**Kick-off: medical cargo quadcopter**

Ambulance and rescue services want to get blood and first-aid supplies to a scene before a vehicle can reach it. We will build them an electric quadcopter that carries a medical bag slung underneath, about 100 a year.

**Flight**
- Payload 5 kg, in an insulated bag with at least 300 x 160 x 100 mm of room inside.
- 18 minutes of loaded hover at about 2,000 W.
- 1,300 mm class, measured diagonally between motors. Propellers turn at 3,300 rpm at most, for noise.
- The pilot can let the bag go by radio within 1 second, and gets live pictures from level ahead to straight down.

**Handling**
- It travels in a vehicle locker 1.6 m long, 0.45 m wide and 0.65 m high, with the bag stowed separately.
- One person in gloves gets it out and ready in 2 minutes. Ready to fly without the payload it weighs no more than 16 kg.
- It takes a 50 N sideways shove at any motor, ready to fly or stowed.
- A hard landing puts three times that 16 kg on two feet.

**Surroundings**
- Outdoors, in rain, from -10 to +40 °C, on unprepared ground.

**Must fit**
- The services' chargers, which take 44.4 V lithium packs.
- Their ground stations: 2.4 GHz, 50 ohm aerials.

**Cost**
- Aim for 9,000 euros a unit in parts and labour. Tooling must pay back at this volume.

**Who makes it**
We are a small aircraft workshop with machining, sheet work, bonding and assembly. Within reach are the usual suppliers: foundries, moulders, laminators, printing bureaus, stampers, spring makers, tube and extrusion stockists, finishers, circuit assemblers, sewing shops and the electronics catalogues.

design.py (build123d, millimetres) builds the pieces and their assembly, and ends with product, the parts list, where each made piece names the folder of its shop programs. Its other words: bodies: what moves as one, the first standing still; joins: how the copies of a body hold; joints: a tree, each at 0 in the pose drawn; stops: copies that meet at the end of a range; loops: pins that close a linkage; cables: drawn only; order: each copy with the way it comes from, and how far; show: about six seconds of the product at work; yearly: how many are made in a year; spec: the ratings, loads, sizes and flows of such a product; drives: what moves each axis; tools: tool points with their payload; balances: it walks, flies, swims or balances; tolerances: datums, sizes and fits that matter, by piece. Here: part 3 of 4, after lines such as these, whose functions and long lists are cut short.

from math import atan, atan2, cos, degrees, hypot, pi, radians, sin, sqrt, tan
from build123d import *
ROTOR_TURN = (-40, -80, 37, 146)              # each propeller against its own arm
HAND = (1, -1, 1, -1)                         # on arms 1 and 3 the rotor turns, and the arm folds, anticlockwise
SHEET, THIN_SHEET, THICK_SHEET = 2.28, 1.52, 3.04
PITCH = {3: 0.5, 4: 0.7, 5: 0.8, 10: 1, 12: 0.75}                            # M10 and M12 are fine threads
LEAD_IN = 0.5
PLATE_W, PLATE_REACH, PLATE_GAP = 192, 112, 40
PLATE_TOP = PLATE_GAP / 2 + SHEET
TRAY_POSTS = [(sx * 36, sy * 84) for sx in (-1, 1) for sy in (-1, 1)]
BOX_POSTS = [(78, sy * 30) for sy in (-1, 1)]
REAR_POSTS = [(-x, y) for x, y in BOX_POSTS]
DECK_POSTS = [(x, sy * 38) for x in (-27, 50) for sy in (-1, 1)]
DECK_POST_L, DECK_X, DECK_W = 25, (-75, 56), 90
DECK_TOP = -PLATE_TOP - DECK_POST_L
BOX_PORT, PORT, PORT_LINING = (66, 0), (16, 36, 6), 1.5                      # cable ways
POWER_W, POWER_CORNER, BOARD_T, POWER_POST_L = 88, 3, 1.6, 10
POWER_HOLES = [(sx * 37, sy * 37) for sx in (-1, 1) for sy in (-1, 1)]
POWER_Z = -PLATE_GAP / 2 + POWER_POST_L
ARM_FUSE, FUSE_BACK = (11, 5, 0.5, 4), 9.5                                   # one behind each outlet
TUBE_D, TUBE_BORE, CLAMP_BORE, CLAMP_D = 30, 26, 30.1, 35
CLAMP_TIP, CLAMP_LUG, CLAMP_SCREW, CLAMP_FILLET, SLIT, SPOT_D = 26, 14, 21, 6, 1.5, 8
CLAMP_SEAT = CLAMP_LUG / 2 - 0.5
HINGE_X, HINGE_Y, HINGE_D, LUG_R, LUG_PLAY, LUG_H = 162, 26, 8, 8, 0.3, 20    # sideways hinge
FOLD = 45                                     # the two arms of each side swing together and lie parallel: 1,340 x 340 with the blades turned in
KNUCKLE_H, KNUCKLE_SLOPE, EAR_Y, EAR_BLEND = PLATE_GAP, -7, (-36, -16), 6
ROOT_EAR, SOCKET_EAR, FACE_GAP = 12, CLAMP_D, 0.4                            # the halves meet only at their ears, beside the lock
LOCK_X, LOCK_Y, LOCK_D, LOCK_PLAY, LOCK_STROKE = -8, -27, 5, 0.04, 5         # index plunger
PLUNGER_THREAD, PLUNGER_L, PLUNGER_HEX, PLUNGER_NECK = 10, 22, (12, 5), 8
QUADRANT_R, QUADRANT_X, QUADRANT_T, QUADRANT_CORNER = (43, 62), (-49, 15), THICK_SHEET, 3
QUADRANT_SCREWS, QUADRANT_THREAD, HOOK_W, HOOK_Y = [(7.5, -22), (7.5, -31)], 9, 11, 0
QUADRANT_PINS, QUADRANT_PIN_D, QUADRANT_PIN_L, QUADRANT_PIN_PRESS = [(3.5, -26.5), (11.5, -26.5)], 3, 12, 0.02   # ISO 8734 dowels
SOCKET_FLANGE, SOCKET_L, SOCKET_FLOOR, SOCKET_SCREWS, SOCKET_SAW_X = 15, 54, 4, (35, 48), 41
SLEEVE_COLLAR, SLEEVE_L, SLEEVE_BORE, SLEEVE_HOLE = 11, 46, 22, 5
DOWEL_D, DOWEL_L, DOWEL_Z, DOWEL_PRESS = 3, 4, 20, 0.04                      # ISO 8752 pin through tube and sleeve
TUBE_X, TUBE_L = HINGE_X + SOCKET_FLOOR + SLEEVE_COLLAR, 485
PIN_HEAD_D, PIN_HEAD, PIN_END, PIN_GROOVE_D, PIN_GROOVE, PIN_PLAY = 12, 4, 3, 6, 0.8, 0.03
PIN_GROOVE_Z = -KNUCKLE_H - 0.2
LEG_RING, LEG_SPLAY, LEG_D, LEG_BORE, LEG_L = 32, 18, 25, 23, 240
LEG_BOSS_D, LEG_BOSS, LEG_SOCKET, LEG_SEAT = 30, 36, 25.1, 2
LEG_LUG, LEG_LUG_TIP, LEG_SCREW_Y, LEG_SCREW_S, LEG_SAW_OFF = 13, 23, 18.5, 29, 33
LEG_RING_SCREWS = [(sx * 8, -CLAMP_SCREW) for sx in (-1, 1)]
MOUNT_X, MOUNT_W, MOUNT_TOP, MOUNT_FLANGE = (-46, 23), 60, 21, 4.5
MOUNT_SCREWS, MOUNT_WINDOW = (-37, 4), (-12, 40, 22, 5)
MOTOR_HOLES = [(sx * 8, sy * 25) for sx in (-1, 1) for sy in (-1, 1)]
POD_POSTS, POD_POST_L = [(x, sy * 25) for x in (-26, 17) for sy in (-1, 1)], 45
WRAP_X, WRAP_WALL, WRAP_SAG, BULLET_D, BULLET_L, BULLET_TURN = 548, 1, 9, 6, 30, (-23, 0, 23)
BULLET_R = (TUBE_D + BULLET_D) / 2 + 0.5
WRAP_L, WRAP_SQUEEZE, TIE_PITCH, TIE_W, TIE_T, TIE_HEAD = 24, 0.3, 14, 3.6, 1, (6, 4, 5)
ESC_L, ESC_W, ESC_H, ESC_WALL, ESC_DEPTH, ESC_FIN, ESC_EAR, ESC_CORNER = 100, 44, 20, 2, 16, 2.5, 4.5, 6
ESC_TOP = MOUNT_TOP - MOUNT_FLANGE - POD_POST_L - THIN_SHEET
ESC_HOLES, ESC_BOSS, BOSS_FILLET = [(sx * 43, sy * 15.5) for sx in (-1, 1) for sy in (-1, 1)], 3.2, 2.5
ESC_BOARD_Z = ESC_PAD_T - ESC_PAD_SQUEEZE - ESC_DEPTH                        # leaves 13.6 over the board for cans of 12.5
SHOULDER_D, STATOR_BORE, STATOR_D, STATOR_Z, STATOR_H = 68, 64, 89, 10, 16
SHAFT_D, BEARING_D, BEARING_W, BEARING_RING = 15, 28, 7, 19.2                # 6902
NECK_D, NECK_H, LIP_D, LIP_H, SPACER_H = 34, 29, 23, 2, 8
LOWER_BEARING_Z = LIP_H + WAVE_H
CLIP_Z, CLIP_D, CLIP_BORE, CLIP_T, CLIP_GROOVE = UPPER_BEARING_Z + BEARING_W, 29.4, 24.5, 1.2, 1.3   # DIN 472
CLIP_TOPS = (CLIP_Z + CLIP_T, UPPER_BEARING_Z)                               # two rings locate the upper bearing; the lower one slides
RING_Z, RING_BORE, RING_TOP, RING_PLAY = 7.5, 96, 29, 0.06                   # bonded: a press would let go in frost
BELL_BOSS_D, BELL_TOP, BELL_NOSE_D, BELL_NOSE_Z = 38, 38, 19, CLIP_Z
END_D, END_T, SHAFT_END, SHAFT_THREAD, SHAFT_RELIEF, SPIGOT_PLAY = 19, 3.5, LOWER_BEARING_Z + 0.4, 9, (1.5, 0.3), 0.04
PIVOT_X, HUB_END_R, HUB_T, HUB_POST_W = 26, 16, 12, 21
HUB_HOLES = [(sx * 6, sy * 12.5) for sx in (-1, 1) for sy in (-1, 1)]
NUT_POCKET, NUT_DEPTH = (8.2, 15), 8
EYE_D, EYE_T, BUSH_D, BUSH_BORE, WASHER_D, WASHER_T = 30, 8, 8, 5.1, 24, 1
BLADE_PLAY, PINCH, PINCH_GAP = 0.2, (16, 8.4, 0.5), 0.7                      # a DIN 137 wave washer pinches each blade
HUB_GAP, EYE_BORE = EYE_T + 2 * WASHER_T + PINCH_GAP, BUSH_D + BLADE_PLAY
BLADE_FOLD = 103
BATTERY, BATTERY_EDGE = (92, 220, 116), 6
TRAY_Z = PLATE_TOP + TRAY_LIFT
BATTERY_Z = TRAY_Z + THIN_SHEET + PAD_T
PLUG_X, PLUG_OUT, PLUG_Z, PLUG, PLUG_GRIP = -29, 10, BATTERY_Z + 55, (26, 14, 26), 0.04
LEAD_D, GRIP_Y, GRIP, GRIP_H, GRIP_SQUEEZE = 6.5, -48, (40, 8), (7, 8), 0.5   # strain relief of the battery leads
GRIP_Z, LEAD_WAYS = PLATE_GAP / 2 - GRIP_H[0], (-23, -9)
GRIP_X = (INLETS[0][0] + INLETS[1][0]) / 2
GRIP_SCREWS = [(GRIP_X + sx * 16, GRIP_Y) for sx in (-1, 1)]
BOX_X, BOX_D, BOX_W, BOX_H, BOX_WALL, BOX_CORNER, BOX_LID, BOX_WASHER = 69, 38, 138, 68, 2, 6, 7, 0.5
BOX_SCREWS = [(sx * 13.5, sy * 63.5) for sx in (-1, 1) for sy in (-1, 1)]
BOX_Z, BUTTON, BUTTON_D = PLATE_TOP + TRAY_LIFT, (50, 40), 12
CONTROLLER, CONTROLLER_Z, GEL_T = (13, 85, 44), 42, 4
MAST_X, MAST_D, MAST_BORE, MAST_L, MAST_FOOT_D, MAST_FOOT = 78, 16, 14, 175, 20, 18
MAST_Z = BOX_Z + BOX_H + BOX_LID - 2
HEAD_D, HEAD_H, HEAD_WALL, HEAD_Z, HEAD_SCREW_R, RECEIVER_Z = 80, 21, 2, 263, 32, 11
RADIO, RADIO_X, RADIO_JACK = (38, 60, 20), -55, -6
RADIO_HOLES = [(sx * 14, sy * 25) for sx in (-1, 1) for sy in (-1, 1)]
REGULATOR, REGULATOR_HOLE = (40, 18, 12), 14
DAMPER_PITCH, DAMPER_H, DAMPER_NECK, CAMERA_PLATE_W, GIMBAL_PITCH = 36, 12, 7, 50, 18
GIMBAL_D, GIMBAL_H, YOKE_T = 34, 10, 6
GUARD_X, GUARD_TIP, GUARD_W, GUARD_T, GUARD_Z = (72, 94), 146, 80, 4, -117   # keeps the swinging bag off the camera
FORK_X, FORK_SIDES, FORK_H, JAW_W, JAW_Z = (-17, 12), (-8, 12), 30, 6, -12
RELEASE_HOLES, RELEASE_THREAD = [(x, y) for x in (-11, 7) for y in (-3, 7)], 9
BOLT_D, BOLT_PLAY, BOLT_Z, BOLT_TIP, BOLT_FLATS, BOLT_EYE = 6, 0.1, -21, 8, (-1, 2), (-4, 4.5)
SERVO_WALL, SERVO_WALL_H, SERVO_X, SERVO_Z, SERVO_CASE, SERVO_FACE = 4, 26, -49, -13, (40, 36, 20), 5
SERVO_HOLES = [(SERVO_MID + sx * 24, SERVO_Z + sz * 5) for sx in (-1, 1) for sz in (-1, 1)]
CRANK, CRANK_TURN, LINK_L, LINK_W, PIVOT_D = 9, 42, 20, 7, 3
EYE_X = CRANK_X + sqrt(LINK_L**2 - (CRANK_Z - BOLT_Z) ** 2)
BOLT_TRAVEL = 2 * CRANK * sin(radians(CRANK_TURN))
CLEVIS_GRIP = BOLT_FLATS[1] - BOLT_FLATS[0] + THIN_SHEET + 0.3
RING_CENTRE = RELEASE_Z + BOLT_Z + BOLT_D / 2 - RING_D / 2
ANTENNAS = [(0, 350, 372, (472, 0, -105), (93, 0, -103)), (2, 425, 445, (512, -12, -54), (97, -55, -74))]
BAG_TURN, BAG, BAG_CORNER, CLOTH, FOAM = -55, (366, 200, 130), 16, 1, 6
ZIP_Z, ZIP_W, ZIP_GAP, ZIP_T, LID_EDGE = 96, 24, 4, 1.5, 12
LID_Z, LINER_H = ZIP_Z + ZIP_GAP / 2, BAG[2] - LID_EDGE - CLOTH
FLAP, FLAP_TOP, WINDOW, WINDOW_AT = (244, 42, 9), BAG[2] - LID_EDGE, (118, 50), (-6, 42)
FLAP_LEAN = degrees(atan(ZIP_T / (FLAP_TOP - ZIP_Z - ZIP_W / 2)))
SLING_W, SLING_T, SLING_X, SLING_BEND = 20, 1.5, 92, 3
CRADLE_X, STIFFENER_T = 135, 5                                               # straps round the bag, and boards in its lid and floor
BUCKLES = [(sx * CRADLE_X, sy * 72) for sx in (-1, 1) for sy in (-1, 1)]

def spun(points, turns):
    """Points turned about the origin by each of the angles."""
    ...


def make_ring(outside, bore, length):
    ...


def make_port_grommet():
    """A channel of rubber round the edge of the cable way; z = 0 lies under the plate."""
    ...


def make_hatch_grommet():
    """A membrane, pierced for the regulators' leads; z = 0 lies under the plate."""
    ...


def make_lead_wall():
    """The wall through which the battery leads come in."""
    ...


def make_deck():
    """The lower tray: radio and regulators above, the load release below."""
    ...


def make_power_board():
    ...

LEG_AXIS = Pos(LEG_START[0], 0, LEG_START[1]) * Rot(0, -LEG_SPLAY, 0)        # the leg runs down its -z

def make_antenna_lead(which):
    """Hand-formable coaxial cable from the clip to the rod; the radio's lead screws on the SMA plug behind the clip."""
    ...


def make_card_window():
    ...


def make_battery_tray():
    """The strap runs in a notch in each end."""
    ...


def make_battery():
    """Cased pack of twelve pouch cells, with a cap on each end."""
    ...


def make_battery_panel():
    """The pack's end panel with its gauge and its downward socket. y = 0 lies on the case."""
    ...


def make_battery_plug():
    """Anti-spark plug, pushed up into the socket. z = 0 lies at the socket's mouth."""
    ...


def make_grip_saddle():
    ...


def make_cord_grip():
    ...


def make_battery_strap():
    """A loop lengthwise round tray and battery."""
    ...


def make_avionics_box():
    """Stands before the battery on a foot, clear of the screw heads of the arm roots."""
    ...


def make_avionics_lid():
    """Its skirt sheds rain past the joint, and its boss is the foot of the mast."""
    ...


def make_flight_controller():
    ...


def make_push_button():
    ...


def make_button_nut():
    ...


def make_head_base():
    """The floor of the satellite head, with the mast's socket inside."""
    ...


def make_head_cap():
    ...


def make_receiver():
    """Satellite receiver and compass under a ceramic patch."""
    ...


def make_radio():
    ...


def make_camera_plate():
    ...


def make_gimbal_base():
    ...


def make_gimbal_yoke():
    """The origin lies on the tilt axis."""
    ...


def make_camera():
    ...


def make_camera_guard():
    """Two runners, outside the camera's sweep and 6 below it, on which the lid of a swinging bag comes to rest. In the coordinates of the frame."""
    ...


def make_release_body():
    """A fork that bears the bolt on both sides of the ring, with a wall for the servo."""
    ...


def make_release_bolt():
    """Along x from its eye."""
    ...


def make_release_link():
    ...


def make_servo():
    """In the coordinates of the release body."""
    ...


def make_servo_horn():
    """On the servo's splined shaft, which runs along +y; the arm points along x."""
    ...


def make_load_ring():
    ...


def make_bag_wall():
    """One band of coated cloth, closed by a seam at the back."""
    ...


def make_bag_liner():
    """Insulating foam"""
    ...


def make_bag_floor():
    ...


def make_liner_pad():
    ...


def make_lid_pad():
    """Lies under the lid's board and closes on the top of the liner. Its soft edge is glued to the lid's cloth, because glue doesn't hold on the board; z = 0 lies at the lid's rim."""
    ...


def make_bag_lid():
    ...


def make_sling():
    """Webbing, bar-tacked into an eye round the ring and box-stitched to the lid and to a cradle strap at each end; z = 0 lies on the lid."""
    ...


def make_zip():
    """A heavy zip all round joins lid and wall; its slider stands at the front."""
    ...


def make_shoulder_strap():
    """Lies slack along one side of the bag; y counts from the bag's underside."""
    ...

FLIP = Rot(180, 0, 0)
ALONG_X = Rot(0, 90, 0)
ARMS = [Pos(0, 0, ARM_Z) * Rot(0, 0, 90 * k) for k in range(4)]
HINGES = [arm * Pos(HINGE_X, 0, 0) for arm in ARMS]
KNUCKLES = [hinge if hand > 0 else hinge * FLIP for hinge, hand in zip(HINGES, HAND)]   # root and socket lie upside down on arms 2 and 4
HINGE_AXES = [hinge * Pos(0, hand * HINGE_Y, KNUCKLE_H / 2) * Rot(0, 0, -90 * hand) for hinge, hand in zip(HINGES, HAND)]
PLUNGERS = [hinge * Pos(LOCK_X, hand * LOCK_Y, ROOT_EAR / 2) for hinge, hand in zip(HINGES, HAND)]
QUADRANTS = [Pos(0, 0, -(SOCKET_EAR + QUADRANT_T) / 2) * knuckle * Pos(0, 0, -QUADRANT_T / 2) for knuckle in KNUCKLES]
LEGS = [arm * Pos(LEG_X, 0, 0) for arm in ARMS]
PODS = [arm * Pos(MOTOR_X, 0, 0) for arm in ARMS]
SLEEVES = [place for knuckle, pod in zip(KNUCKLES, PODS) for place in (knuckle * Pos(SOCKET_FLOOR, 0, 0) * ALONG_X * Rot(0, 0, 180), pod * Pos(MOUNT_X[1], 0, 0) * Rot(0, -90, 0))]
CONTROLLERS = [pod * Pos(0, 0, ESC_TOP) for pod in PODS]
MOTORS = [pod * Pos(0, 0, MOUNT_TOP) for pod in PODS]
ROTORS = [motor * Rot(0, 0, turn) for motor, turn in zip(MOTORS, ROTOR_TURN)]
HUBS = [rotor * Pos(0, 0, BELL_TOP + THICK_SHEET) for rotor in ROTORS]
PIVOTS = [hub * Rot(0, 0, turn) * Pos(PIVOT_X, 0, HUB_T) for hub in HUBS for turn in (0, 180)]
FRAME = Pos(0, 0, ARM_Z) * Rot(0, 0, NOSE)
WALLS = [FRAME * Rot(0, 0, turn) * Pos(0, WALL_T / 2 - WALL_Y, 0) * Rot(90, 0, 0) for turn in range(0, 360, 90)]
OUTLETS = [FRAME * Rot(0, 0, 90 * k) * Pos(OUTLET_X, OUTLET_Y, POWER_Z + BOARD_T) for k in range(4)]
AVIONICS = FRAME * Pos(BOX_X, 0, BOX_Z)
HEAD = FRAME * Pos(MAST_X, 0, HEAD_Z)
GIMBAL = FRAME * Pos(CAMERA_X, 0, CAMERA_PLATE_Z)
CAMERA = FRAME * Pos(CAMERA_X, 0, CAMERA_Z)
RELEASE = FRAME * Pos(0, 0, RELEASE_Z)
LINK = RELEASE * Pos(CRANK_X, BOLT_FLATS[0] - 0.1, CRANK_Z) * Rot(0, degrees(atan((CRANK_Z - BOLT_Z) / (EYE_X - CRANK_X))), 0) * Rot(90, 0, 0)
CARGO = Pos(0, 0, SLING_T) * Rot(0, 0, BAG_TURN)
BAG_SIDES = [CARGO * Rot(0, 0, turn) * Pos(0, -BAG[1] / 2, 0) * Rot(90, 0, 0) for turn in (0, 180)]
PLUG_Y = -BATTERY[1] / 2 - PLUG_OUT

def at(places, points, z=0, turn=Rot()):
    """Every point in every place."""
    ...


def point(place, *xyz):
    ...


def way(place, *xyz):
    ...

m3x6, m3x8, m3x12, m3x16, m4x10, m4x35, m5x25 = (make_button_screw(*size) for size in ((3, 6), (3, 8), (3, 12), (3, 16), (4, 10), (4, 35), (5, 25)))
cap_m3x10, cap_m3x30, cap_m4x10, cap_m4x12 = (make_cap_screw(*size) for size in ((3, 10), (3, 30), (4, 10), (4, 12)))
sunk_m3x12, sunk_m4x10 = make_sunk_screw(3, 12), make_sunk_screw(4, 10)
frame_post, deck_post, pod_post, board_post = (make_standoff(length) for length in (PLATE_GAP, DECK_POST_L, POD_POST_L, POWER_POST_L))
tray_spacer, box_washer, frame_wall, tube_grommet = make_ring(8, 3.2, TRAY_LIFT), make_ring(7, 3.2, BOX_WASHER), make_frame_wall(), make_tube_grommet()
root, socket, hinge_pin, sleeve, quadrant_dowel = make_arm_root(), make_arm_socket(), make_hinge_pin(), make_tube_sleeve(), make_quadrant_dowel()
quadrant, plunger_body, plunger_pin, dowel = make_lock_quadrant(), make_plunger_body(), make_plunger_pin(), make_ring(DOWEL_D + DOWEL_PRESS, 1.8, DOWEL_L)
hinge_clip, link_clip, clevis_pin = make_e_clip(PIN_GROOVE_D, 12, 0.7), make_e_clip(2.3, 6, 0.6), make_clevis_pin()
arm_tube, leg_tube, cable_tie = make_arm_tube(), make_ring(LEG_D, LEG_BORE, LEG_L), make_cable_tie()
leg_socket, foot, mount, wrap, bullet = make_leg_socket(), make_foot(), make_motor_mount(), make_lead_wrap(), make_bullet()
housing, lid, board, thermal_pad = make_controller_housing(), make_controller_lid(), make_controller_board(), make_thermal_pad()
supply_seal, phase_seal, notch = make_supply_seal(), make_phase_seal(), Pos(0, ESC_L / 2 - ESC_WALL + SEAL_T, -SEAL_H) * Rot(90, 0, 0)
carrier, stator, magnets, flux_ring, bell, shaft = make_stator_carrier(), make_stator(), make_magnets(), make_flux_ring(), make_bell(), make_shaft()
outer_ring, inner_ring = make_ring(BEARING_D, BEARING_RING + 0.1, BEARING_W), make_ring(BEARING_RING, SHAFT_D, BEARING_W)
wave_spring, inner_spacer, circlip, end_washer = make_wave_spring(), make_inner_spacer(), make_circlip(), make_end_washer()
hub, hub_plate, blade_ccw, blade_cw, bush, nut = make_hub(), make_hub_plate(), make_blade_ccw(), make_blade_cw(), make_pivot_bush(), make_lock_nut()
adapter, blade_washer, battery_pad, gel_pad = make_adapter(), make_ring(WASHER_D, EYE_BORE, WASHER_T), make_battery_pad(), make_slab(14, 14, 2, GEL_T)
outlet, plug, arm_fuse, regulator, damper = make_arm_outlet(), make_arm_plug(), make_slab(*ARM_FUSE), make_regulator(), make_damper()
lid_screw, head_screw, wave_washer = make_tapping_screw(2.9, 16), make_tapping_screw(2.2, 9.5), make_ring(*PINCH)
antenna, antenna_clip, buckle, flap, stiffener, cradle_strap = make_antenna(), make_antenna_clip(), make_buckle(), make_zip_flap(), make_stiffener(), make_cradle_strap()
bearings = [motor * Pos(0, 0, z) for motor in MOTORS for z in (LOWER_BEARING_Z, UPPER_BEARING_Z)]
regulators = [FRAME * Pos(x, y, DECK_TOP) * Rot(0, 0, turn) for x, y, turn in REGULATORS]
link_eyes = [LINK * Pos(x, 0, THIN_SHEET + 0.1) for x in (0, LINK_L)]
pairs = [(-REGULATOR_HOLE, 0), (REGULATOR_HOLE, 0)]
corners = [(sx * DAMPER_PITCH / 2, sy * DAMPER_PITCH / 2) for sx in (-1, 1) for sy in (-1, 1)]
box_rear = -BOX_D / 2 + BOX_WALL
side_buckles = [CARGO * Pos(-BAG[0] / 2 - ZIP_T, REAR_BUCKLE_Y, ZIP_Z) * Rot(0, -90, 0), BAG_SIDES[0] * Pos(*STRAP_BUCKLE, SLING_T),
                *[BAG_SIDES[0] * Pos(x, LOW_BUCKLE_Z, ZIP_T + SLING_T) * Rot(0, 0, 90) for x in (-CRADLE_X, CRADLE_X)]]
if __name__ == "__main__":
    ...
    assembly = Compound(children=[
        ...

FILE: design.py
        *[place * m3x8 for place in at([FRAME], TRAY_POSTS + REAR_POSTS, -PLATE_TOP, FLIP) + at([FRAME], REAR_POSTS, PLATE_TOP)],  # Frame screw, thread lock
        WALLS[0] * make_lead_wall(),  # Lead wall-1
        *[place * frame_wall for place in WALLS[1:]],  # Frame wall
        FRAME * Pos(0, 0, -PLATE_TOP) * make_hatch_grommet(),  # Hatch grommet-1
        FRAME * Pos(0, 0, POWER_Z) * make_power_board(),  # Power board-1
        *[place * board_post for place in at([FRAME], POWER_HOLES, -PLATE_GAP / 2)],  # Board standoff
        FRAME * Pos(*BOX_PORT, -PLATE_TOP) * make_port_grommet(),  # Port grommet-1
        *[place * m3x6 for place in at([FRAME], POWER_HOLES, POWER_Z + BOARD_T) + at([FRAME], POWER_HOLES, -PLATE_TOP, FLIP)],  # Power board screw, thread lock
        *[place * outlet for place in OUTLETS],  # Arm outlet
        *[place * Pos(-FUSE_BACK, 0, 0) * arm_fuse for place in OUTLETS],  # Arm fuse
        *[place * plug for place in OUTLETS],  # Arm plug
        # battery
        *[place * tray_spacer for place in at([FRAME], TRAY_POSTS, PLATE_TOP)],  # Tray spacer
        FRAME * Pos(0, 0, TRAY_Z) * make_battery_tray(),  # Battery tray-1
        *[place * m3x12 for place in at([FRAME], TRAY_POSTS, TRAY_Z + THIN_SHEET)],  # Tray screw, thread lock
        *[place * battery_pad for place in at([FRAME], [(-30, 0), (30, 0)], TRAY_Z + THIN_SHEET, Rot(0, 0, 90))],  # Battery pad
        FRAME * Pos(0, 0, BATTERY_Z) * make_battery(),  # Battery-1
        FRAME * Pos(0, -BATTERY[1] / 2, BATTERY_Z) * make_battery_panel(),  # Battery panel-1
        FRAME * Pos(PLUG_X, PLUG_Y, PLUG_Z) * make_battery_plug(),  # Battery plug-1
        FRAME * Pos(0, 0, TRAY_Z) * make_battery_strap(),  # Battery strap-1
        FRAME * Pos(GRIP_X, GRIP_Y, GRIP_Z) * make_grip_saddle(),  # Grip saddle-1
        FRAME * Pos(GRIP_X, GRIP_Y, GRIP_Z) * FLIP * make_cord_grip(),  # Cord grip-1
        *[place * lid_screw for place in at([FRAME], GRIP_SCREWS, PLATE_TOP)],  # Grip screw
        # avionics
        AVIONICS * make_avionics_box(),  # Avionics box-1
        *[place * box_washer for place in at([FRAME], BOX_POSTS, BOX_Z + BOX_WALL + 1)],  # Box washer
        *[place * m3x16 for place in at([FRAME], BOX_POSTS, BOX_Z + BOX_WALL + 1 + BOX_WASHER)],  # Box screw, thread lock
        *[AVIONICS * Pos(box_rear, y, CONTROLLER_Z + z) * ALONG_X * gel_pad for y in (-32, 32) for z in (-12, 12)],  # Gel damper
        AVIONICS * Pos(box_rear + GEL_T + CONTROLLER[0] / 2, 0, CONTROLLER_Z) * make_flight_controller(),  # Flight controller-1
        AVIONICS * Pos(BOX_D / 2, *BUTTON) * ALONG_X * make_push_button(),  # Arming button-1
        AVIONICS * Pos(BOX_D / 2 - BOX_WALL, *BUTTON) * ALONG_X * make_button_nut(),  # Button nut-1
        AVIONICS * Pos(0, 0, BOX_H) * make_avionics_lid(),  # Avionics lid-1
        *[place * lid_screw for place in at([AVIONICS], BOX_SCREWS, BOX_H + BOX_LID)],  # Lid screw
        FRAME * Pos(MAST_X, 0, MAST_Z) * make_ring(MAST_D, MAST_BORE, MAST_L),  # Mast-1
        HEAD * make_head_base(),  # Satellite head base-1
        HEAD * Pos(0, 0, RECEIVER_Z) * make_receiver(),  # Satellite receiver-1
        HEAD * Pos(0, 0, HEAD_WALL) * make_head_cap(),  # Satellite head cap-1
        *[place * head_screw for place in at([HEAD], spun([(HEAD_SCREW_R, 0)], (0, 120, 240)), 0, FLIP)],  # Head screw
        # lower deck
        *[place * deck_post for place in at([FRAME], DECK_POSTS, DECK_TOP)],  # Deck standoff
        *[place * m3x8 for place in at([FRAME], DECK_POSTS, -PLATE_GAP / 2) + at([RELEASE], DECK_POSTS, 0, FLIP)],  # Deck screw, thread lock
        RELEASE * make_deck(),  # Deck-1
        FRAME * Pos(RADIO_X, 0, DECK_TOP) * make_radio(),  # Radio-1
        *[place * regulator for place in regulators],  # Regulator
        *[place * m3x8 for place in at([RELEASE * Pos(RADIO_X, 0)], RADIO_HOLES, 0, FLIP) + at(regulators, pairs, -SHEET, FLIP)],  # Module screw, thread lock
        # load release
        RELEASE * make_release_body(),  # Release body-1
        *[place * cap_m3x10 for place in at([RELEASE], RELEASE_HOLES, SHEET)],  # Release screw, thread lock
        RELEASE * make_servo(),  # Release servo-1
        *[RELEASE * Pos(x, FORK_SIDES[1] + 2.5, z) * Rot(-90, 0, 0) * m3x6 for x, z in SERVO_HOLES],  # Servo screw, thread lock
        RELEASE * Pos(SERVO_X, 0, SERVO_Z) * Rot(0, 90 - CRANK_TURN, 0) * make_servo_horn(),  # Servo horn-1
        LINK * make_release_link(),  # Release link-1
        RELEASE * Pos(EYE_X, 0, BOLT_Z) * make_release_bolt(),  # Release bolt-1
        *[place * clevis_pin for place in link_eyes],  # Link pin
        *[place * Pos(0, 0, -CLEVIS_GRIP - 0.62) * Rot(0, 0, 90) * link_clip for place in link_eyes],  # Link clip
        # camera
        *[place * damper for place in at([GIMBAL], corners, THIN_SHEET)],  # Camera damper
        GIMBAL * make_camera_plate(),  # Camera plate-1
        GIMBAL * make_gimbal_base(),  # Gimbal base-1
        *[place * m3x6 for place in at([GIMBAL], spun([(GIMBAL_PITCH / 2, 0)], range(0, 360, 90)), THIN_SHEET)],  # Gimbal screw, thread lock
        CAMERA * make_gimbal_yoke(),  # Gimbal yoke-1
        CAMERA * make_camera(),  # Camera-1
        FRAME * make_camera_guard(),  # Camera guard-1
        *[place * m3x12 for place in at([FRAME], BOX_POSTS, -PLATE_TOP - GUARD_T, FLIP)],  # Guard screw, thread lock
        # arms
        *[place * socket for place in KNUCKLES],  # Arm socket
        *[place * hinge_pin for place in HINGE_AXES],  # Hinge pin
        *[place * Pos(0, 0, PIN_GROOVE_Z - PIN_GROOVE + 0.05) * hinge_clip for place in HINGE_AXES],  # Hinge clip
        *[place * plunger_body for place in PLUNGERS],  # Plunger body
        *[place * plunger_pin for place in PLUNGERS],  # Plunger pin
        *[place * quadrant for place in QUADRANTS],  # Lock quadrant
        *[hinge * Pos(x, hand * y, -SOCKET_EAR / 2 - QUADRANT_T) * FLIP * cap_m4x10 for hinge, hand in zip(HINGES, HAND) for x, y in QUADRANT_SCREWS],  # Quadrant screw, thread lock
        *[hinge * Pos(x, hand * y, -SOCKET_EAR / 2 - QUADRANT_T - LEAD_IN) * quadrant_dowel for hinge, hand in zip(HINGES, HAND) for x, y in QUADRANT_PINS],  # Quadrant dowel
        *[arm * Pos(TUBE_X, 0, 0) * ALONG_X * arm_tube for arm in ARMS],  # Arm tube
        *[place * sleeve for place in SLEEVES],  # Tube sleeve
        *[place * Pos(TUBE_D / 2 - 0.1 - DOWEL_L, 0, DOWEL_Z) * ALONG_X * dowel for place in SLEEVES],  # Sleeve dowel
        *[place * tube_grommet for place in SLEEVES + [hinge * Pos(-SOCKET_FLOOR, 0, 0) * Rot(0, -90, 0) for hinge in HINGES]],  # Tube grommet
        *[place * sunk_m4x10 for place in at(KNUCKLES, [(SOCKET_FLOOR + SLEEVE_HOLE, 0)], KNUCKLE_H / 2) + at(PODS, [(MOUNT_X[1] - SLEEVE_HOLE, 0)], MOUNT_TOP)],  # Twist screw, thread lock
        *[place * cap_m4x12 for place in at(KNUCKLES, [(x, CLAMP_SCREW) for x in SOCKET_SCREWS], CLAMP_SEAT)],  # Socket clamp screw, thread lock
        *[place * leg_socket for place in LEGS],  # Leg socket
        *[leg * place * cap_m4x12 for leg in LEGS for place in (*at([Pos()], LEG_RING_SCREWS, CLAMP_SEAT), LEG_AXIS * Pos(LEG_LUG / 2 - 0.5, LEG_SCREW_Y, -LEG_SCREW_S) * ALONG_X)],  # Leg clamp screw, thread lock
        *[leg * LEG_AXIS * Pos(0, 0, LEG_SEAT - LEG_L) * leg_tube for leg in LEGS],  # Leg tube
        *[leg * LEG_AXIS * Pos(0, 0, LEG_SEAT - LEG_L) * foot for leg in LEGS],  # Foot
        *[ARMS[k] * Pos(clip, 0, 0) * antenna_clip for k, clip, *_ in ANTENNAS],  # Antenna clip
        ARMS[ANTENNAS[0][0]] * make_antenna_lead(0),  # Right antenna lead-1
        ARMS[ANTENNAS[1][0]] * make_antenna_lead(1),  # Left antenna lead-1
        *[ARMS[k] * Plane(foot_at, z_dir=rod).location * antenna for k, _, _, foot_at, rod in ANTENNAS],  # Antenna
        # pods
        *[place * mount for place in PODS],  # Motor mount
        *[pod * Pos(x, -CLAMP_SEAT, -CLAMP_SCREW) * Rot(90, 0, 0) * cap_m4x12 for pod in PODS for x in MOUNT_SCREWS],  # Mount clamp screw, thread lock
        *[place * pod_post for place in at(PODS, POD_POSTS, ESC_TOP + THIN_SHEET)],  # Pod standoff
        *[place * sunk_m3x12 for place in at(PODS, POD_POSTS, MOUNT_TOP)],  # Standoff screw, thread lock
        *[place * housing for place in CONTROLLERS],  # Controller housing
        *[place * Pos(0, 0, -ESC_DEPTH) * thermal_pad for place in CONTROLLERS],  # Thermal pad
        *[place * Pos(0, 0, ESC_BOARD_Z) * board for place in CONTROLLERS],  # Speed controller board
        *[place * m3x6 for place in at(CONTROLLERS, ESC_HOLES, ESC_BOARD_Z + BOARD_T)],  # Controller board screw, thread lock
        *[place * Rot(0, 0, -90) * notch * supply_seal for place in CONTROLLERS],  # Supply seal
        *[place * Rot(0, 0, 90) * notch * phase_seal for place in CONTROLLERS],  # Phase seal
        *[place * lid for place in CONTROLLERS],  # Controller lid
        *[place * cap_m3x30 for place in at(CONTROLLERS, POD_POSTS, -ESC_H, FLIP)],  # Controller screw, thread lock
        *[arm * Pos(WRAP_X, 0, 0) * wrap for arm in ARMS],  # Lead wrap
        *[arm * Pos(WRAP_X + side * TIE_PITCH / 2, 0, 0) * cable_tie for arm in ARMS for side in (-1, 1)],  # Cable tie
        *[arm * Pos(WRAP_X, y, z) * bullet for arm in ARMS for y, z in spun([(0, -BULLET_R)], BULLET_TURN)],  # Phase connector
        # motors
        *[place * carrier for place in MOTORS],  # Stator carrier
        *[place * cap_m4x10 for place in at(MOTORS, MOTOR_HOLES, -MOUNT_FLANGE, FLIP)],  # Motor screw, thread lock
        *[place * Pos(0, 0, STATOR_Z) * stator for place in MOTORS],  # Stator
        *[place * outer_ring for place in bearings],  # Bearing outer ring
        *[place * inner_ring for place in bearings],  # Bearing inner ring
        *[place * Pos(0, 0, LIP_H) * wave_spring for place in MOTORS],  # Bearing spring

        *[place * Pos(0, 0, z - CLIP_T) * circlip for place in MOTORS for z in CLIP_TOPS],  # Bearing circlip
        *[place * Pos(0, 0, LOWER_BEARING_Z + BEARING_W) * inner_spacer for place in ROTORS],  # Inner spacer
        *[place * bell for place in ROTORS],  # Rotor bell
        *[place * Pos(0, 0, RING_Z) * flux_ring for place in ROTORS],  # Flux ring
        *[place * Pos(0, 0, STATOR_Z) * magnets for place in ROTORS],  # Rotor magnets
        *[place * shaft for place in ROTORS],  # Rotor shaft
        *[place * Pos(0, 0, LOWER_BEARING_Z - END_T) * FLIP * end_washer for place in ROTORS],  # End washer
        *[place * Pos(0, 0, LOWER_BEARING_Z - END_T) * FLIP * sunk_m4x10 for place in ROTORS],  # Shaft screw, thread lock
        # propellers
        *[place * Pos(0, 0, BELL_TOP) * adapter for place in ROTORS],  # Propeller adapter
        *[place * hub for place in HUBS],  # Propeller hub
        *[place * Pos(0, 0, HUB_T + HUB_GAP) * hub_plate for place in HUBS],  # Hub plate
        *[place * m4x35 for place in at(HUBS, HUB_HOLES, HUB_T + HUB_GAP + THICK_SHEET)],  # Hub screw, thread lock
        *[place * bush for place in PIVOTS],  # Pivot bush
        *[place * Pos(0, 0, z) * blade_washer for place in PIVOTS for z in (0, WASHER_T + EYE_T)],  # Blade washer
        *[place * Pos(0, 0, HUB_GAP - (PINCH_GAP + PINCH[2]) / 2) * wave_washer for place in PIVOTS],  # Wave washer
        *[place * Pos(0, 0, HUB_GAP + THICK_SHEET) * m5x25 for place in PIVOTS],  # Pivot bolt
        *[place * Pos(0, 0, NUT_DEPTH - HUB_T) * FLIP * nut for place in PIVOTS],  # Pivot nut
        *[place * Pos(0, 0, WASHER_T + EYE_T / 2) * blade_ccw for place in PIVOTS[0:2] + PIVOTS[4:6]],  # Blade CCW
        *[place * Pos(0, 0, WASHER_T + EYE_T / 2) * blade_cw for place in PIVOTS[2:4] + PIVOTS[6:8]],  # Blade CW
        # bag
        FRAME * Pos(0, 0, RING_CENTRE) * make_load_ring(),  # Load ring-1
        CARGO * Pos(0, 0, BAG[2]) * make_sling(),  # Sling-1
        CARGO * make_bag_wall(),  # Bag wall-1
        CARGO * make_bag_floor(),  # Bag floor-1
        CARGO * Pos(0, 0, CLOTH) * make_bag_liner(),  # Bag liner-1
        CARGO * Pos(0, 0, CLOTH + STIFFENER_T) * make_liner_pad(),  # Liner pad-1
        CARGO * Pos(0, 0, LID_Z) * make_lid_pad(),  # Lid pad-1
        *[CARGO * Pos(0, 0, z) * stiffener for z in (CLOTH, BAG[2] - CLOTH - STIFFENER_T)],  # Bag stiffener
        *[CARGO * Pos(x, 0, 0) * cradle_strap for x in (-CRADLE_X, CRADLE_X)],  # Cradle strap
        CARGO * Pos(0, 0, LID_Z) * make_bag_lid(),  # Bag lid-1
        CARGO * Pos(0, 0, ZIP_Z) * make_zip(),  # Zip-1
        *[side * Pos(0, FLAP_TOP) * Rot(-FLAP_LEAN, 0, 0) * Pos(0, -FLAP[1] / 2) * flap for side in BAG_SIDES],  # Zip flap
        BAG_SIDES[0] * make_shoulder_strap(),  # Shoulder strap-1
        CARGO * Pos(BAG[0] / 2, *WINDOW_AT) * ALONG_X * Rot(0, 0, 90) * make_card_window(),  # Card window-1
        *[place * buckle for place in at([CARGO], BUCKLES, BAG[2] + 2 * SLING_T, Rot(0, 0, 90)) + side_buckles],  # Buckle
    ])


# ================================================================ product
MACHINE_SCREWS = {                            # all set with thread lock
    "ISO7380 M3x6": ("Controller board screw", "Power board screw", "Servo screw", "Gimbal screw"),
    "ISO7380 M3x8": ("Frame screw", "Deck screw", "Module screw"),
    "ISO7380 M3x12": ("Tray screw", "Guard screw"),
    "ISO7380 M3x16": ("Box screw",),
    "ISO7380 M4x10": ("Root screw",),
    "ISO7380 M4x35": ("Hub screw",),
    "ISO4762 M3x10": ("Release screw",),
    "ISO4762 M3x30": ("Controller screw",),
    "ISO4762 M4x10": ("Motor screw", "Quadrant screw"),
    "ISO4762 M4x12": ("Socket clamp screw", "Leg clamp screw", "Mount clamp screw"),
    "ISO10642 M3x12": ("Standoff screw",),
    "ISO10642 M4x10": ("Twist screw", "Shaft screw")}
OTHER_SCREWS = {"ISO7380 M5x25": ("Pivot bolt",), "TAPPING 2.9x16": ("Lid screw", "Grip screw"), "TAPPING 2.2x9.5": ("Head screw",)}


def full_name(name):
    return f"{name}, thread lock" if any(name in names for names in MACHINE_SCREWS.values()) else name


def numbered(name, count, first=1):
    return [f"{full_name(name)}-{n}" for n in range(first, first + count)]


def share(k, **counts):
    """The copies that belong to arm k (0 to 3), from the number of each piece on one arm."""
    return [copy for name, count in counts.items() for copy in numbered(name.replace("_", " "), count, k * count + 1)]


def made(name, material, finish, **more):
    return name, {"folder": name.lower().replace(" ", "_"), "material": material, "finish": finish, **more}


def bought(name, article, finish=None, material=None, grams=None, **more):
    given = {"finish": finish, "material": material, "grams": grams}
    return name, {"bought": article, **{key: value for key, value in given.items() if value}, **more}


def tapped(d, points, z0, z1):
    return [{"male": False, "d": d, "pitch": PITCH[d], "from": [x, y, z0], "to": [x, y, z1]} for x, y in points]


def standoff(name, length, grams):
    return bought(name, f"round aluminium standoff M3 x {length}, female both ends", BLACK, "aluminium", grams, threads=tapped(3, [(0, 0)], 0, length))


ALUMINIUM, BLACK, CARBON, PLASTIC, DARK_STEEL = "aluminium 6061-T6", "black anodised", "#1b1c1e plastic", "#141516 plastic", "blackened steel"
ORANGE, YELLOW = "#f0441a plastic", "#e3a51c plastic"
MOTOR_UNIT = "frameless sensorless outrunner motor 89 x 16, 36 slots, 42 magnets, 100 rpm/V, 48 V 45 A"
GIMBAL_UNIT = "two-axis gimbal camera 12 V 5 W, direct-drive motors with magnetic encoders"
SERVO_UNIT = "standard servo 40 x 20, 5 V 2.5 A, 2.5 N m, steel gears and potentiometer"
PLUNGER_UNIT = "index plunger M10 x 1 with locking patch, hardened stainless 5 mm pin, 5 mm stroke, spring 7 to 17 N"
BATTERY_UNIT = "lithium battery 12S 44.4 V 22 Ah 977 Wh, 180 A peak, with protection, thermistor and electronic switch"

PIECES = dict([
    *[made(name, ALUMINIUM, BLACK) for name in ("Bottom plate", "Top plate", "Deck", "Camera plate", "Arm socket", "Leg socket", "Motor mount", "Controller housing",
                                                "Controller lid", "Stator carrier", "Rotor bell", "Propeller hub", "Hub plate", "Release body")],
    *[made(name, ALUMINIUM, "aluminium") for name in ("Tube sleeve", "Propeller adapter", "Inner spacer", "Release link")],
    *[made(name, "stainless steel 303", "stainless steel") for name in ("Pivot bush", "End washer", "Release bolt")],
    *[made(name, "PA12", PLASTIC) for name in ("Avionics box", "Avionics lid", "Satellite head base", "Satellite head cap", "Antenna clip", "Grip saddle", "Cord grip", "Camera guard")],
    *[made(name, "ABS", PLASTIC) for name in ("Frame wall", "Lead wall")],
    *[made(name, "PA6-GF30", "#55585e plastic") for name in ("Blade CCW", "Blade CW")],
    *[made(name, "FR4", "green plastic") for name in ("Power board", "Speed controller board")],
    *[made(name, "fabric", ORANGE) for name in ("Bag wall", "Bag floor", "Bag lid", "Zip flap")],
    *[made(name, "fabric", YELLOW) for name in ("Sling", "Shoulder strap")],
    *[made(name, "foam", "white plastic") for name in ("Bag liner", "Liner pad", "Lid pad")],
    *[made(name, "rubber EPDM", "black rubber") for name in ("Foot", "Supply seal", "Phase seal", "Battery pad")],
    made("Arm root", ALUMINIUM, BLACK, threads=tapped(PLUNGER_THREAD, [(LOCK_X, LOCK_Y)], ROOT_EAR / 2, -ROOT_EAR / 2)),
    made("Lock quadrant", "stainless steel 304", DARK_STEEL),
    made("Card window", "PET", "#343a32 plastic"),
    made("Battery tray", "aluminium 5052-H32", BLACK),
    made("Flux ring", "mild steel S235", "#17181a paint"),
    *[made(name, "stainless steel 420", "stainless steel") for name in ("Rotor shaft", "Hinge pin")],
    bought("Arm tube", f"roll-wrapped carbon tube 30 x 26, cut to {TUBE_L} and cross-drilled", CARBON, "carbon fibre", 132),
    bought("Leg tube", f"roll-wrapped carbon tube 25 x 23, cut to {LEG_L}", CARBON, "carbon fibre", 28),
    bought("Mast", f"roll-wrapped carbon tube 16 x 14, cut to {MAST_L}", CARBON, "carbon fibre", 13),
    bought("Stator", MOTOR_UNIT, "copper", "electrical steel and copper", 290),
    bought("Rotor magnets", MOTOR_UNIT, "nickel", "neodymium", 82),
    *[bought(name, "BEARING 6902") for name in ("Bearing outer ring", "Bearing inner ring")],
    bought("Bearing circlip", "DIN 472 circlip 28 x 1.2", "stainless steel", "stainless spring steel", 2, flexible=True),
    bought("Bearing spring", "bearing wave spring for a 28 mm bore, 3 waves, 3.5 high when free, 65 N at 2", "stainless steel", "stainless spring steel", 0.6, flexible=True),
    bought("Blade washer", "acetal thrust washer 8.2 x 24 x 1", "#2a2a2a plastic", "acetal", 0.6),
    bought("Wave washer", "DIN137 M8"),
    bought("Quadrant dowel", "ISO 8734 hardened dowel pin 3 x 12", "stainless steel", "stainless steel 420", 0.7),
    bought("Sleeve dowel", "ISO 8752 spring pin 3 x 4", "stainless steel", "stainless spring steel", 0.15),
    bought("Plunger body", PLUNGER_UNIT, DARK_STEEL, "stainless steel", 15, threads=[{"male": True, "d": PLUNGER_THREAD, "pitch": PITCH[PLUNGER_THREAD], "from": [0, 0, 0], "to": [0, 0, -PLUNGER_L]}]),
    bought("Plunger pin", PLUNGER_UNIT, PLASTIC, "stainless steel", 10),
    bought("Thermal pad", "glass-reinforced silicone thermal pad 95 x 39 x 1, die-cut, 6 W/mK, insulates 5 kV", "grey rubber", "silicone", 10),
    bought("Gel damper", "self-adhesive silicone gel damper 14 x 14 x 4", "blue rubber", "silicone", 1),
    bought("Camera damper", "rubber damper ball for 7 mm holes", "black rubber", "silicone", 2),
    bought("Battery", BATTERY_UNIT, "#c3c9cc paint", "lithium cells in an aluminium case", 4840),
    bought("Battery panel", BATTERY_UNIT, PLASTIC, "PC", 50),
    bought("Battery plug", "keyed two-pole anti-spark plug, QS8 class, 110 A, 180 A peak", "#b5321c plastic", "PA6", 28),
    bought("Battery strap", "hook-and-loop strap 25 x 800 with buckle", "#26272a plastic", "fabric", 23),
    bought("Arm outlet", "XT60PW-F board socket, 30 A, 60 A peak", "yellow plastic", "PA6", 5),
    bought("Arm plug", "XT60 plug, 30 A, 60 A peak", "yellow plastic", "PA6", 4),
    bought("Arm fuse", "surface-mounted fuse 50 A, 60 V DC, opens within 10 s at 100 A", "white plastic", "ceramic and copper", 0.8),
    bought("Phase connector", "4 mm bullet connector pair, sleeved, 60 A", PLASTIC, "brass", 3),
    bought("Lead wrap", "neoprene cable wrap, 24 wide", "black rubber", "rubber CR", 5),
    bought("Cable tie", "releasable cable tie 3.6 x 150", PLASTIC, "PA6", 0.7, flexible=True),
    bought("Flight controller", "flight controller 5 V 2.5 W with gyroscopes, accelerometers and barometer", "dark grey plastic", "ABS", 40),
    bought("Satellite receiver", "satellite receiver and compass module 5 V 0.5 W", "green plastic", "FR4", 22),
    bought("Radio", "command and video radio 12 V 8 W, two SMA sockets", BLACK, "aluminium", 70, threads=tapped(3, RADIO_HOLES, 0, 7)),
    bought("Regulator", "potted step-down regulator, 60 V in, 5 or 12 V 3 A out", BLACK, "aluminium", 18, threads=tapped(3, [(-REGULATOR_HOLE, 0), (REGULATOR_HOLE, 0)], 0, 7)),
    bought("Arming button", "latching push-in stop and arming switch 12 mm, 24 V 1 A", PLASTIC, "PA6", 4,
           threads=[{"male": True, "d": BUTTON_D, "pitch": PITCH[BUTTON_D], "from": [0, 0, 0], "to": [0, 0, -10]}]),
    bought("Button nut", "panel nut M12 x 0.75", "nickel", "brass", 0.8, threads=tapped(BUTTON_D, [(0, 0)], 0, -2)),
    bought("Antenna", "dipole antenna 2.4 GHz with SMA socket, 50 ohm", PLASTIC, "ABS", 16),
    *[bought(name, "hand-formable coaxial lead 4 mm with an SMA plug at each end, 50 ohm", PLASTIC, "copper", 11) for name in ("Right antenna lead", "Left antenna lead")],
    bought("Gimbal base", GIMBAL_UNIT, PLASTIC, "aluminium", 45, threads=tapped(3, spun([(GIMBAL_PITCH / 2, 0)], range(0, 360, 90)), 0, -6)),
    bought("Gimbal yoke", GIMBAL_UNIT, PLASTIC, "aluminium", 55),
    bought("Camera", GIMBAL_UNIT, PLASTIC, "aluminium", 90),
    bought("Release servo", SERVO_UNIT, PLASTIC, "PA6", 62),
    bought("Servo horn", SERVO_UNIT, BLACK, "aluminium", 3),
    bought("Link pin", "grooved clevis pin 3 x 6.4", "stainless steel", "stainless steel", 0.5),
    bought("Link clip", "DIN6799 2.3"),
    bought("Hinge clip", "DIN6799 6"),
    bought("Load ring", "welded stainless ring 32 x 4", "stainless steel", "stainless steel", 11),
    bought("Zip", "waterproof zip no. 10 with slider", "#4b4f49 plastic", "fabric", 40),
    bought("Buckle", "ladder buckle 20 mm", PLASTIC, "acetal", 6),
    bought("Cradle strap", "polyester webbing strap 20 x 700, 3 kN", ORANGE, "fabric", 16),
    bought("Bag stiffener", "twin-wall polypropylene board 5 mm, cut to 342 x 176", "white plastic", "PP", 54),
    bought("Hatch grommet", "membrane grommet for a 64 mm hole in 2.3 mm sheet", "black rubber", "rubber EPDM", 6),
    bought("Port grommet", "rubber edge grommet strip for 2.3 mm sheet, cut to 100", "black rubber", "rubber EPDM", 2),
    bought("Tube grommet", "slit rubber grommet for a 20 mm hole, 15 mm bore", "black rubber", "rubber EPDM", 2.5),
    bought("Box washer", "ISO7089 M3"),
    standoff("Board standoff", POWER_POST_L, 0.6),
    bought("Tray spacer", "aluminium spacer 3.2 x 8 x 3", BLACK, "aluminium", 0.4),
    standoff("Frame standoff", PLATE_GAP, 2.6),
    standoff("Deck standoff", DECK_POST_L, 1.6),
    standoff("Pod standoff", POD_POST_L, 3),
    bought("Pivot nut", "ISO7040 M5"),
    *[bought(full_name(name), size, DARK_STEEL) for size, names in (MACHINE_SCREWS | OTHER_SCREWS).items() for name in names],
])

BLADES = ["Blade CCW-1", "Blade CCW-2", "Blade CW-1", "Blade CW-2", "Blade CCW-3", "Blade CCW-4", "Blade CW-3", "Blade CW-4"]
AERIALS = {0: ("Antenna clip-1", "Right antenna lead-1", "Antenna-1"), 2: ("Antenna clip-2", "Left antenna lead-1", "Antenna-2")}
BAG_COPIES = ["Load ring-1", "Sling-1", "Bag wall-1", "Bag floor-1", "Bag liner-1", "Liner pad-1", "Lid pad-1", "Bag lid-1", "Zip-1", *numbered("Zip flap", 2), "Shoulder strap-1", "Card window-1",
              *numbered("Buckle", 8), *numbered("Bag stiffener", 2), *numbered("Cradle strap", 2)]
PEAK_RPM, RATED_NM, PEAK_NM = 3300, 2.5, 4.3  # 45 A at 0.095 N m/A gives 105 N of thrust; loaded hover takes 2,200 rpm and 2 N m
DROP = 150
IN_LINE = {f"rotor {k + 1}": -turn for k, turn in enumerate(ROTOR_TURN)}

BODIES = {"frame": ["Bottom plate-1"]}
JOINTS, JOINS, STOPS, DRIVES = [], [], [], []
for k in range(4):
    n = k + 1
    BODIES[f"arm {n}"] = [*numbered("Twist screw", 8)[k::4], *AERIALS.get(k, ()), *share(
        k, Arm_socket=1, Lock_quadrant=1, Quadrant_screw=2, Quadrant_dowel=2, Arm_tube=1, Tube_sleeve=2, Sleeve_dowel=2, Tube_grommet=2, Cable_tie=2,
        Socket_clamp_screw=2, Leg_socket=1, Leg_clamp_screw=3, Leg_tube=1, Foot=1, Motor_mount=1, Mount_clamp_screw=2, Pod_standoff=4,
        Standoff_screw=4, Controller_housing=1, Thermal_pad=1, Speed_controller_board=1, Controller_board_screw=4, Supply_seal=1, Phase_seal=1, Controller_lid=1, Controller_screw=4, Lead_wrap=1,
        Phase_connector=3, Stator_carrier=1, Motor_screw=4, Stator=1, Bearing_outer_ring=2, Bearing_spring=1, Bearing_circlip=2)]
    BODIES[f"lock {n}"] = share(k, Plunger_pin=1)
    BODIES[f"rotor {n}"] = share(k, Rotor_bell=1, Bearing_inner_ring=2, Inner_spacer=1, Flux_ring=1, Rotor_magnets=1, Rotor_shaft=1, End_washer=1, Shaft_screw=1, Propeller_adapter=1,
                                 Propeller_hub=1, Hub_plate=1, Hub_screw=4, Pivot_bush=2, Blade_washer=4, Wave_washer=2, Pivot_bolt=2, Pivot_nut=2)
    JOINTS += [
        {"name": f"lock {n}", "type": "slide", "on": "frame", "moves": f"lock {n}", "at": point(PLUNGERS[k], 0, 0, 0), "axis": [0, 0, 1], "range": [0, LOCK_STROKE]},
        {"name": f"fold {n}", "type": "hinge", "on": "frame", "moves": f"arm {n}", "at": point(KNUCKLES[k], 0, HINGE_Y, 0), "axis": [0, 0, HAND[k]], "range": [0, FOLD],
         "after": {f"lock {n}": LOCK_STROKE, **IN_LINE}, "holds_by": [f"Plunger pin-{n}", f"Lock quadrant-{n}"]},
        {"name": f"rotor {n}", "type": "hinge", "on": f"arm {n}", "moves": f"rotor {n}", "at": point(MOTORS[k], 0, 0, STATOR_Z), "axis": [0, 0, 1]}]
    STOPS += [{"joint": f"fold {n}", "at": end, "between": [f"{piece}-{n}", f"Arm root-{n}"]} for end, piece in ((0, "Arm socket"), (FOLD, "Lock quadrant"))]
    STOPS += [{"joint": f"lock {n}", "at": end, "between": [f"Plunger pin-{n}", f"Plunger body-{n}"]} for end in (0, LOCK_STROKE)]
    DRIVES.append({"joint": f"rotor {n}", "by": [f"Stator-{n}", f"Rotor magnets-{n}"], "rated": RATED_NM, "peak": PEAK_NM, "speed": 6 * PEAK_RPM})
    for b in (2 * k, 2 * k + 1):
        BODIES[f"blade {b + 1}"] = [BLADES[b]]                                # stays where it is spread; turning pulls it straight with up to 1,300 N
        JOINTS.append({"name": f"blade {b + 1}", "type": "hinge", "on": f"rotor {n}", "moves": f"blade {b + 1}", "at": point(PIVOTS[b], 0, 0, HUB_GAP / 2), "axis": [0, 0, 1],
                       "range": [-BLADE_FOLD, BLADE_FOLD], "holds_by": [f"Blade washer-{2 * b + 2}", BLADES[b]]})
        STOPS += [{"joint": f"blade {b + 1}", "at": end, "between": [BLADES[b], f"Propeller hub-{n}"]} for end in (-BLADE_FOLD, BLADE_FOLD)]
    tube = f"Arm tube-{n}"
    JOINS += [[copy, tube, "glue"] for copy in share(k, Tube_sleeve=2)]
    JOINS += [[dowel, f"{piece}-{n}", "press"] for dowel in share(k, Quadrant_dowel=2) for piece in ("Arm socket", "Lock quadrant")]
    JOINS += [[dowel, sleeve, "press"] for dowel, sleeve in zip(share(k, Sleeve_dowel=2), share(k, Tube_sleeve=2))]
    JOINS += [[*pair, "snap"] for pair in zip([*share(k, Tube_grommet=2), f"Tube grommet-{8 + n}"], [*share(k, Tube_sleeve=2), f"Arm root-{n}"])]
    JOINS += [[copy, tube, "clamp"] for copy in share(k, Arm_socket=1, Leg_socket=1, Motor_mount=1)]
    JOINS += [[f"Lead wrap-{n}", copy, "clamp"] for copy in (tube, *share(k, Phase_connector=3))] + [[copy, f"Lead wrap-{n}", "tie"] for copy in share(k, Cable_tie=2)]
    JOINS += [[copy, f"Controller housing-{n}", "glue"] for copy in share(k, Supply_seal=1, Phase_seal=1, Thermal_pad=1, Controller_lid=1)]   # seals and lid are bedded in silicone
    JOINS += [[f"{a}-{n}", f"{b}-{n}", how] for a, b, how in (
        ("Leg socket", "Leg tube", "clamp"), ("Foot", "Leg tube", "press"), ("Stator", "Stator carrier", "glue"), ("Rotor magnets", "Flux ring", "glue"),
        ("Flux ring", "Rotor bell", "glue"), ("Rotor shaft", "Rotor bell", "press"))]
    JOINS += [[f"{piece}-{n}", "Power board-1", "solder"] for piece in ("Arm outlet", "Arm fuse")]
    JOINS.append([f"Arm plug-{n}", f"Arm outlet-{n}", "press"])                # a plug that its sprung contacts hold
for k, (clip, lead, rod) in AERIALS.items():
    JOINS += [[clip, f"Arm tube-{k + 1}", "glue"], [lead, clip, "glue"], [rod, lead, "crimp"]]   # the rod screws on the lead's crimped SMA plug
JOINS += [[copy, other, "glue"] for copy in numbered("Gel damper", 4) for other in ("Avionics box-1", "Flight controller-1")]
JOINS += [[copy, "Battery tray-1", "glue"] for copy in numbered("Battery pad", 2)]
JOINS += [[copy, "Bottom plate-1", "snap"] for copy in ("Port grommet-1", "Hatch grommet-1")]
JOINS += [[copy, other, "snap"] for copy in numbered("Camera damper", 4) for other in ("Bottom plate-1", "Camera plate-1")]
JOINS += [[f"{a}-1", f"{b}-1", how] for a, b, how in (
    ("Mast", "Avionics lid", "glue"), ("Mast", "Satellite head base", "glue"), ("Satellite receiver", "Satellite head base", "glue"),
    ("Sling", "Bag lid", "sew"), ("Bag floor", "Bag wall", "sew"), ("Bag liner", "Bag wall", "glue"), ("Liner pad", "Bag liner", "glue"),
    ("Zip", "Bag wall", "sew"), ("Zip", "Bag lid", "sew"), ("Shoulder strap", "Bag wall", "sew"), ("Card window", "Bag wall", "sew"))]
JOINS.append(["Battery plug-1", "Battery panel-1", "press"])                  # a plug that its sprung contacts hold
JOINS.append(["Battery panel-1", "Battery-1", "glue"])                        # comes fixed to the pack
JOINS += [["Bag stiffener-1", "Bag floor-1", "sew"], ["Bag stiffener-2", "Bag lid-1", "sew"], ["Lid pad-1", "Bag lid-1", "glue"]]
JOINS += [[copy, other, "sew"] for copy in numbered("Cradle strap", 2) for other in ("Sling-1", "Bag floor-1")] + [[copy, "Bag lid-1", "sew"] for copy in numbered("Zip flap", 2)]
JOINS += [[copy, other, "sew"] for copy, other in zip(numbered("Buckle", 8), [*["Cradle strap-1"] * 2, *["Cradle strap-2"] * 2, "Zip-1", "Shoulder strap-1", *numbered("Cradle strap", 2)])]

BODIES.update({"crank": ["Servo horn-1", "Link pin-1", "Link clip-1"], "link": ["Release link-1"], "bolt": ["Release bolt-1", "Link pin-2", "Link clip-2"],
               "yoke": ["Gimbal yoke-1"], "camera": ["Camera-1"], "bag": BAG_COPIES})
FORWARD, LEFT, BACK, RIGHT, TOP, BELOW = way(FRAME, 1, 0, 0), way(FRAME, 0, 1, 0), way(FRAME, -1, 0, 0), way(FRAME, 0, -1, 0), [0, 0, 1], [0, 0, -1]
JOINTS += [
    {"name": "release", "type": "hinge", "on": "frame", "moves": "crank", "at": point(RELEASE, SERVO_X, SERVO_FACE, SERVO_Z), "axis": LEFT, "range": [0, 2 * CRANK_TURN]},
    {"name": "link", "type": "hinge", "on": "crank", "moves": "link", "at": point(LINK, 0, 0, 0), "axis": LEFT},
    {"name": "bolt", "type": "slide", "on": "frame", "moves": "bolt", "at": point(RELEASE, 0, 0, BOLT_Z), "axis": BACK, "range": [0, round(BOLT_TRAVEL + 0.05, 1)]},
    {"name": "pan", "type": "hinge", "on": "frame", "moves": "yoke", "at": point(GIMBAL, 0, 0, -GIMBAL_H), "axis": TOP, "range": [-150, 150]},
    {"name": "tilt", "type": "hinge", "on": "yoke", "moves": "camera", "at": point(CAMERA, 0, 0, 0), "axis": LEFT, "range": [-25, 90]},
    # The bag swings on its ring, and falls freely once the bolt is drawn
    {"name": "drop", "type": "slide", "on": "frame", "moves": "bag", "at": point(FRAME, 0, 0, RING_CENTRE), "axis": BELOW, "range": [0, DROP], "comes_out": True, "lifted": True,
     "after": {"release": 2 * CRANK_TURN}, "holds_by": ["Load ring-1", "Release bolt-1"]}]
DRIVES += [{"joint": "release", "by": ["Release servo-1", "Servo horn-1"], "rated": 0.8, "peak": 2.5, "speed": 350},
           {"joint": "pan", "by": ["Gimbal base-1", "Gimbal yoke-1"], "rated": 0.04, "peak": 0.1, "speed": 120},
           {"joint": "tilt", "by": ["Gimbal yoke-1", "Camera-1"], "rated": 0.03, "peak": 0.08, "speed": 120}]


# ---------------------------------------------------------------- order of assembly
def put(copies, side=None, travel=30, **more):
    return {"put": [copies] if isinstance(copies, str) else copies, **({"from": side, "travel": travel} if side else {}), **more}


def group(name, steps, side, travel):
    return [{"group": name, "steps": steps}, put("@" + name, side, travel)]


def motor_steps(k):
    """The rotor is balanced to G 6.3, with putty inside the bell, before it goes in."""
    n = k + 1
    lower, upper = ([f"Bearing outer ring-{b}", f"Bearing inner ring-{b}"] for b in (2 * n - 1, 2 * n))
    rotor = [put(f"Rotor bell-{n}"), put(f"Rotor shaft-{n}", TOP, 45), put(f"Flux ring-{n}", BELOW, 45), put(f"Rotor magnets-{n}", BELOW)]
    return [put(f"Stator carrier-{n}"), put(f"Bearing spring-{n}", TOP), put(lower, TOP), put(f"Bearing circlip-{2 * n}", TOP), put(f"Inner spacer-{n}", TOP),
            put(upper, TOP), put(f"Bearing circlip-{2 * n - 1}", TOP), put(f"Stator-{n}", TOP),
            *group(f"rotor {n}", rotor, TOP, 40), put(f"End washer-{n}", BELOW), put(share(k, Shaft_screw=1), BELOW)]


def controller_steps(k):
    return [put(share(k, Controller_housing=1)), *[put(share(k, **{name: count}), TOP) for name, count in (
        ("Thermal_pad", 1), ("Speed_controller_board", 1), ("Controller_board_screw", 4), ("Supply_seal", 1), ("Phase_seal", 1), ("Controller_lid", 1))]]


def arm_steps(k):
    """The controller comes with its leads and plugs; they are drawn through the arm before the slit grommets go in."""
    n, arm, leg = k + 1, ARMS[k], LEGS[k] * LEG_AXIS
    out, inward, down_leg, over_socket = way(arm, 1, 0, 0), way(arm, -1, 0, 0), way(leg, 0, 0, -1), way(KNUCKLES[k], 0, 0, 1)
    leg_screws, twist_screws, dowels, grommets = share(k, Leg_clamp_screw=3), numbered("Twist screw", 8)[k::4], share(k, Sleeve_dowel=2), share(k, Tube_grommet=2)
    steps = [put(f"Arm tube-{n}"), put(f"Tube sleeve-{2 * n - 1}", inward, 50), put(dowels[0], over_socket, 10), put(f"Tube sleeve-{2 * n}", out, 50), put(dowels[1], TOP, 10),
             put(f"Arm socket-{n}", inward, 60), put(twist_screws[0], over_socket), put(share(k, Socket_clamp_screw=2), over_socket),
             put(f"Leg socket-{n}", out, 480), put(leg_screws[:2], TOP), *[put(clip, out, 340) for clip in AERIALS.get(k, ())[:1]],
             put(f"Motor mount-{n}", out, 80), put(twist_screws[1], TOP), put(share(k, Mount_clamp_screw=2), way(arm, 0, -1, 0)),
             put(share(k, Pod_standoff=4), BELOW, 50), put(share(k, Standoff_screw=4), TOP),
             *group(f"motor {n}", motor_steps(k), TOP, 20), put(share(k, Motor_screw=4), BELOW, 50),
             *group(f"controller {n}", controller_steps(k), BELOW, 20), put(share(k, Controller_screw=4), BELOW, 40), put(grommets[0], inward), put(grommets[1], out),
             put(f"Lead wrap-{n}", in_place="wound"), put(share(k, Phase_connector=3), inward, 40), put(share(k, Cable_tie=2), in_place="tied"),
             put(f"Leg tube-{n}", down_leg, 50), put(leg_screws[2], way(leg, 1, 0, 0)), put(f"Foot-{n}", down_leg)]
    if k in AERIALS:
        _, lead, rod = AERIALS[k]
        rod_way = list(Vector(way(arm, *ANTENNAS[k // 2][4])).normalized())
        steps += [put(lead, way(arm, 0, 1, 0), 30), put(rod, rod_way)]
    return steps


def propeller_steps(k):
    """The blades are paired to 0.1 g, and the propeller is balanced on a mandrel."""
    washers = share(k, Blade_washer=4)
    return [put(share(k, Propeller_hub=1)), put(share(k, Pivot_bush=2), TOP), put(washers[0::2], TOP), put(BLADES[2 * k:2 * k + 2], TOP), put(washers[1::2], TOP),
            put(share(k, Wave_washer=2), TOP), put(share(k, Hub_plate=1), TOP), put(share(k, Pivot_nut=2), BELOW), put(share(k, Pivot_bolt=2), TOP)]


ORDER = [put("Bottom plate-1"), put(numbered("Arm root", 4), TOP), put(numbered("Root screw", 16), BELOW), put(numbered("Frame standoff", 8), TOP), put(numbered("Frame screw", 6), BELOW),
         put(numbered("Deck standoff", 4), BELOW), put(numbered("Deck screw", 4), TOP, 50), put("Port grommet-1", TOP, 50), put("Hatch grommet-1", BELOW, 40),
         put("Camera guard-1", BELOW), put(numbered("Guard screw", 2), BELOW),
         put(numbered("Board standoff", 4), TOP, 50), put(numbered("Power board screw", 4, 5), BELOW),
         *group("power board", [put("Power board-1"), put(numbered("Arm fuse", 4), TOP), put(numbered("Arm outlet", 4), TOP)], TOP, 50), put(numbered("Power board screw", 4), TOP, 50)]
for k in range(4):
    ORDER += [put(f"Tube grommet-{9 + k}", way(ARMS[k], 1, 0, 0)), *group(f"arm {k + 1}", arm_steps(k), way(ARMS[k], 1, 0, 0), 30),
              put(f"Hinge pin-{k + 1}", TOP, 50), put(f"Hinge clip-{k + 1}", way(KNUCKLES[k], 0, 1, 0), 15), put(share(k, Plunger_body=1, Plunger_pin=1), TOP, 45),
              put(f"Lock quadrant-{k + 1}", BELOW), put(share(k, Quadrant_screw=2), BELOW), put(share(k, Quadrant_dowel=2), BELOW), put(f"Arm plug-{k + 1}", way(OUTLETS[k], 1, 0, 0), 9)]
ORDER += [
    put(["Lead wall-1", *numbered("Frame wall", 3)], TOP, 50),
    *group("top plate", [put("Top plate-1"), put("Grip saddle-1", BELOW), put("Cord grip-1", BELOW), put(numbered("Grip screw", 2), TOP)], TOP, 30),
    put(numbered("Root screw", 16, 17), TOP), put(numbered("Frame screw", 2, 7), TOP),
    *group("deck", [
        put("Deck-1"), put(["Radio-1", *numbered("Regulator", 3)], TOP), put(numbered("Module screw", 10), BELOW),
        *group("release", [put("Release body-1"), put(["Release servo-1", "Servo horn-1"], LEFT), put(numbered("Servo screw", 4), LEFT, 40),
                           put("Release link-1", RIGHT), put("Link pin-1", RIGHT), put("Link clip-1", way(LINK, 0, -1, 0), 15)], BELOW, 20),
        put(numbered("Release screw", 4), TOP)], BELOW, 40),
    put(numbered("Deck screw", 4, 5), BELOW, 40),
    *group("camera", [put(["Gimbal base-1", "Gimbal yoke-1", "Camera-1"]), put("Camera plate-1", TOP), put(numbered("Gimbal screw", 4), TOP), put(numbered("Camera damper", 4), TOP)], BELOW, 30),
    put(numbered("Tray spacer", 4), TOP), put("Battery tray-1", TOP), put(numbered("Tray screw", 4), TOP, 40), put(numbered("Battery pad", 2), TOP, 40),
    put("Avionics box-1", TOP), put(numbered("Box washer", 2), TOP, 90), put(numbered("Box screw", 2), TOP, 90),
    put("Arming button-1", FORWARD), put("Button nut-1", path=[way(FRAME, -17.5, 0, 0), [0, 0, 50]]),
    *group("flight controller", [put("Flight controller-1"), put(numbered("Gel damper", 4), BACK)], TOP, 70),
    put("Avionics lid-1", TOP), put(numbered("Lid screw", 4), TOP), put("Mast-1", TOP),
    *group("satellite head", [put("Satellite head base-1"), put("Satellite receiver-1", TOP), put("Satellite head cap-1", TOP), put(numbered("Head screw", 3), BELOW)], TOP, 20)]
for k in range(4):
    ORDER += [put(share(k, Propeller_adapter=1), TOP), *group(f"propeller {k + 1}", propeller_steps(k), TOP, 20), put(share(k, Hub_screw=4), TOP, 40)]
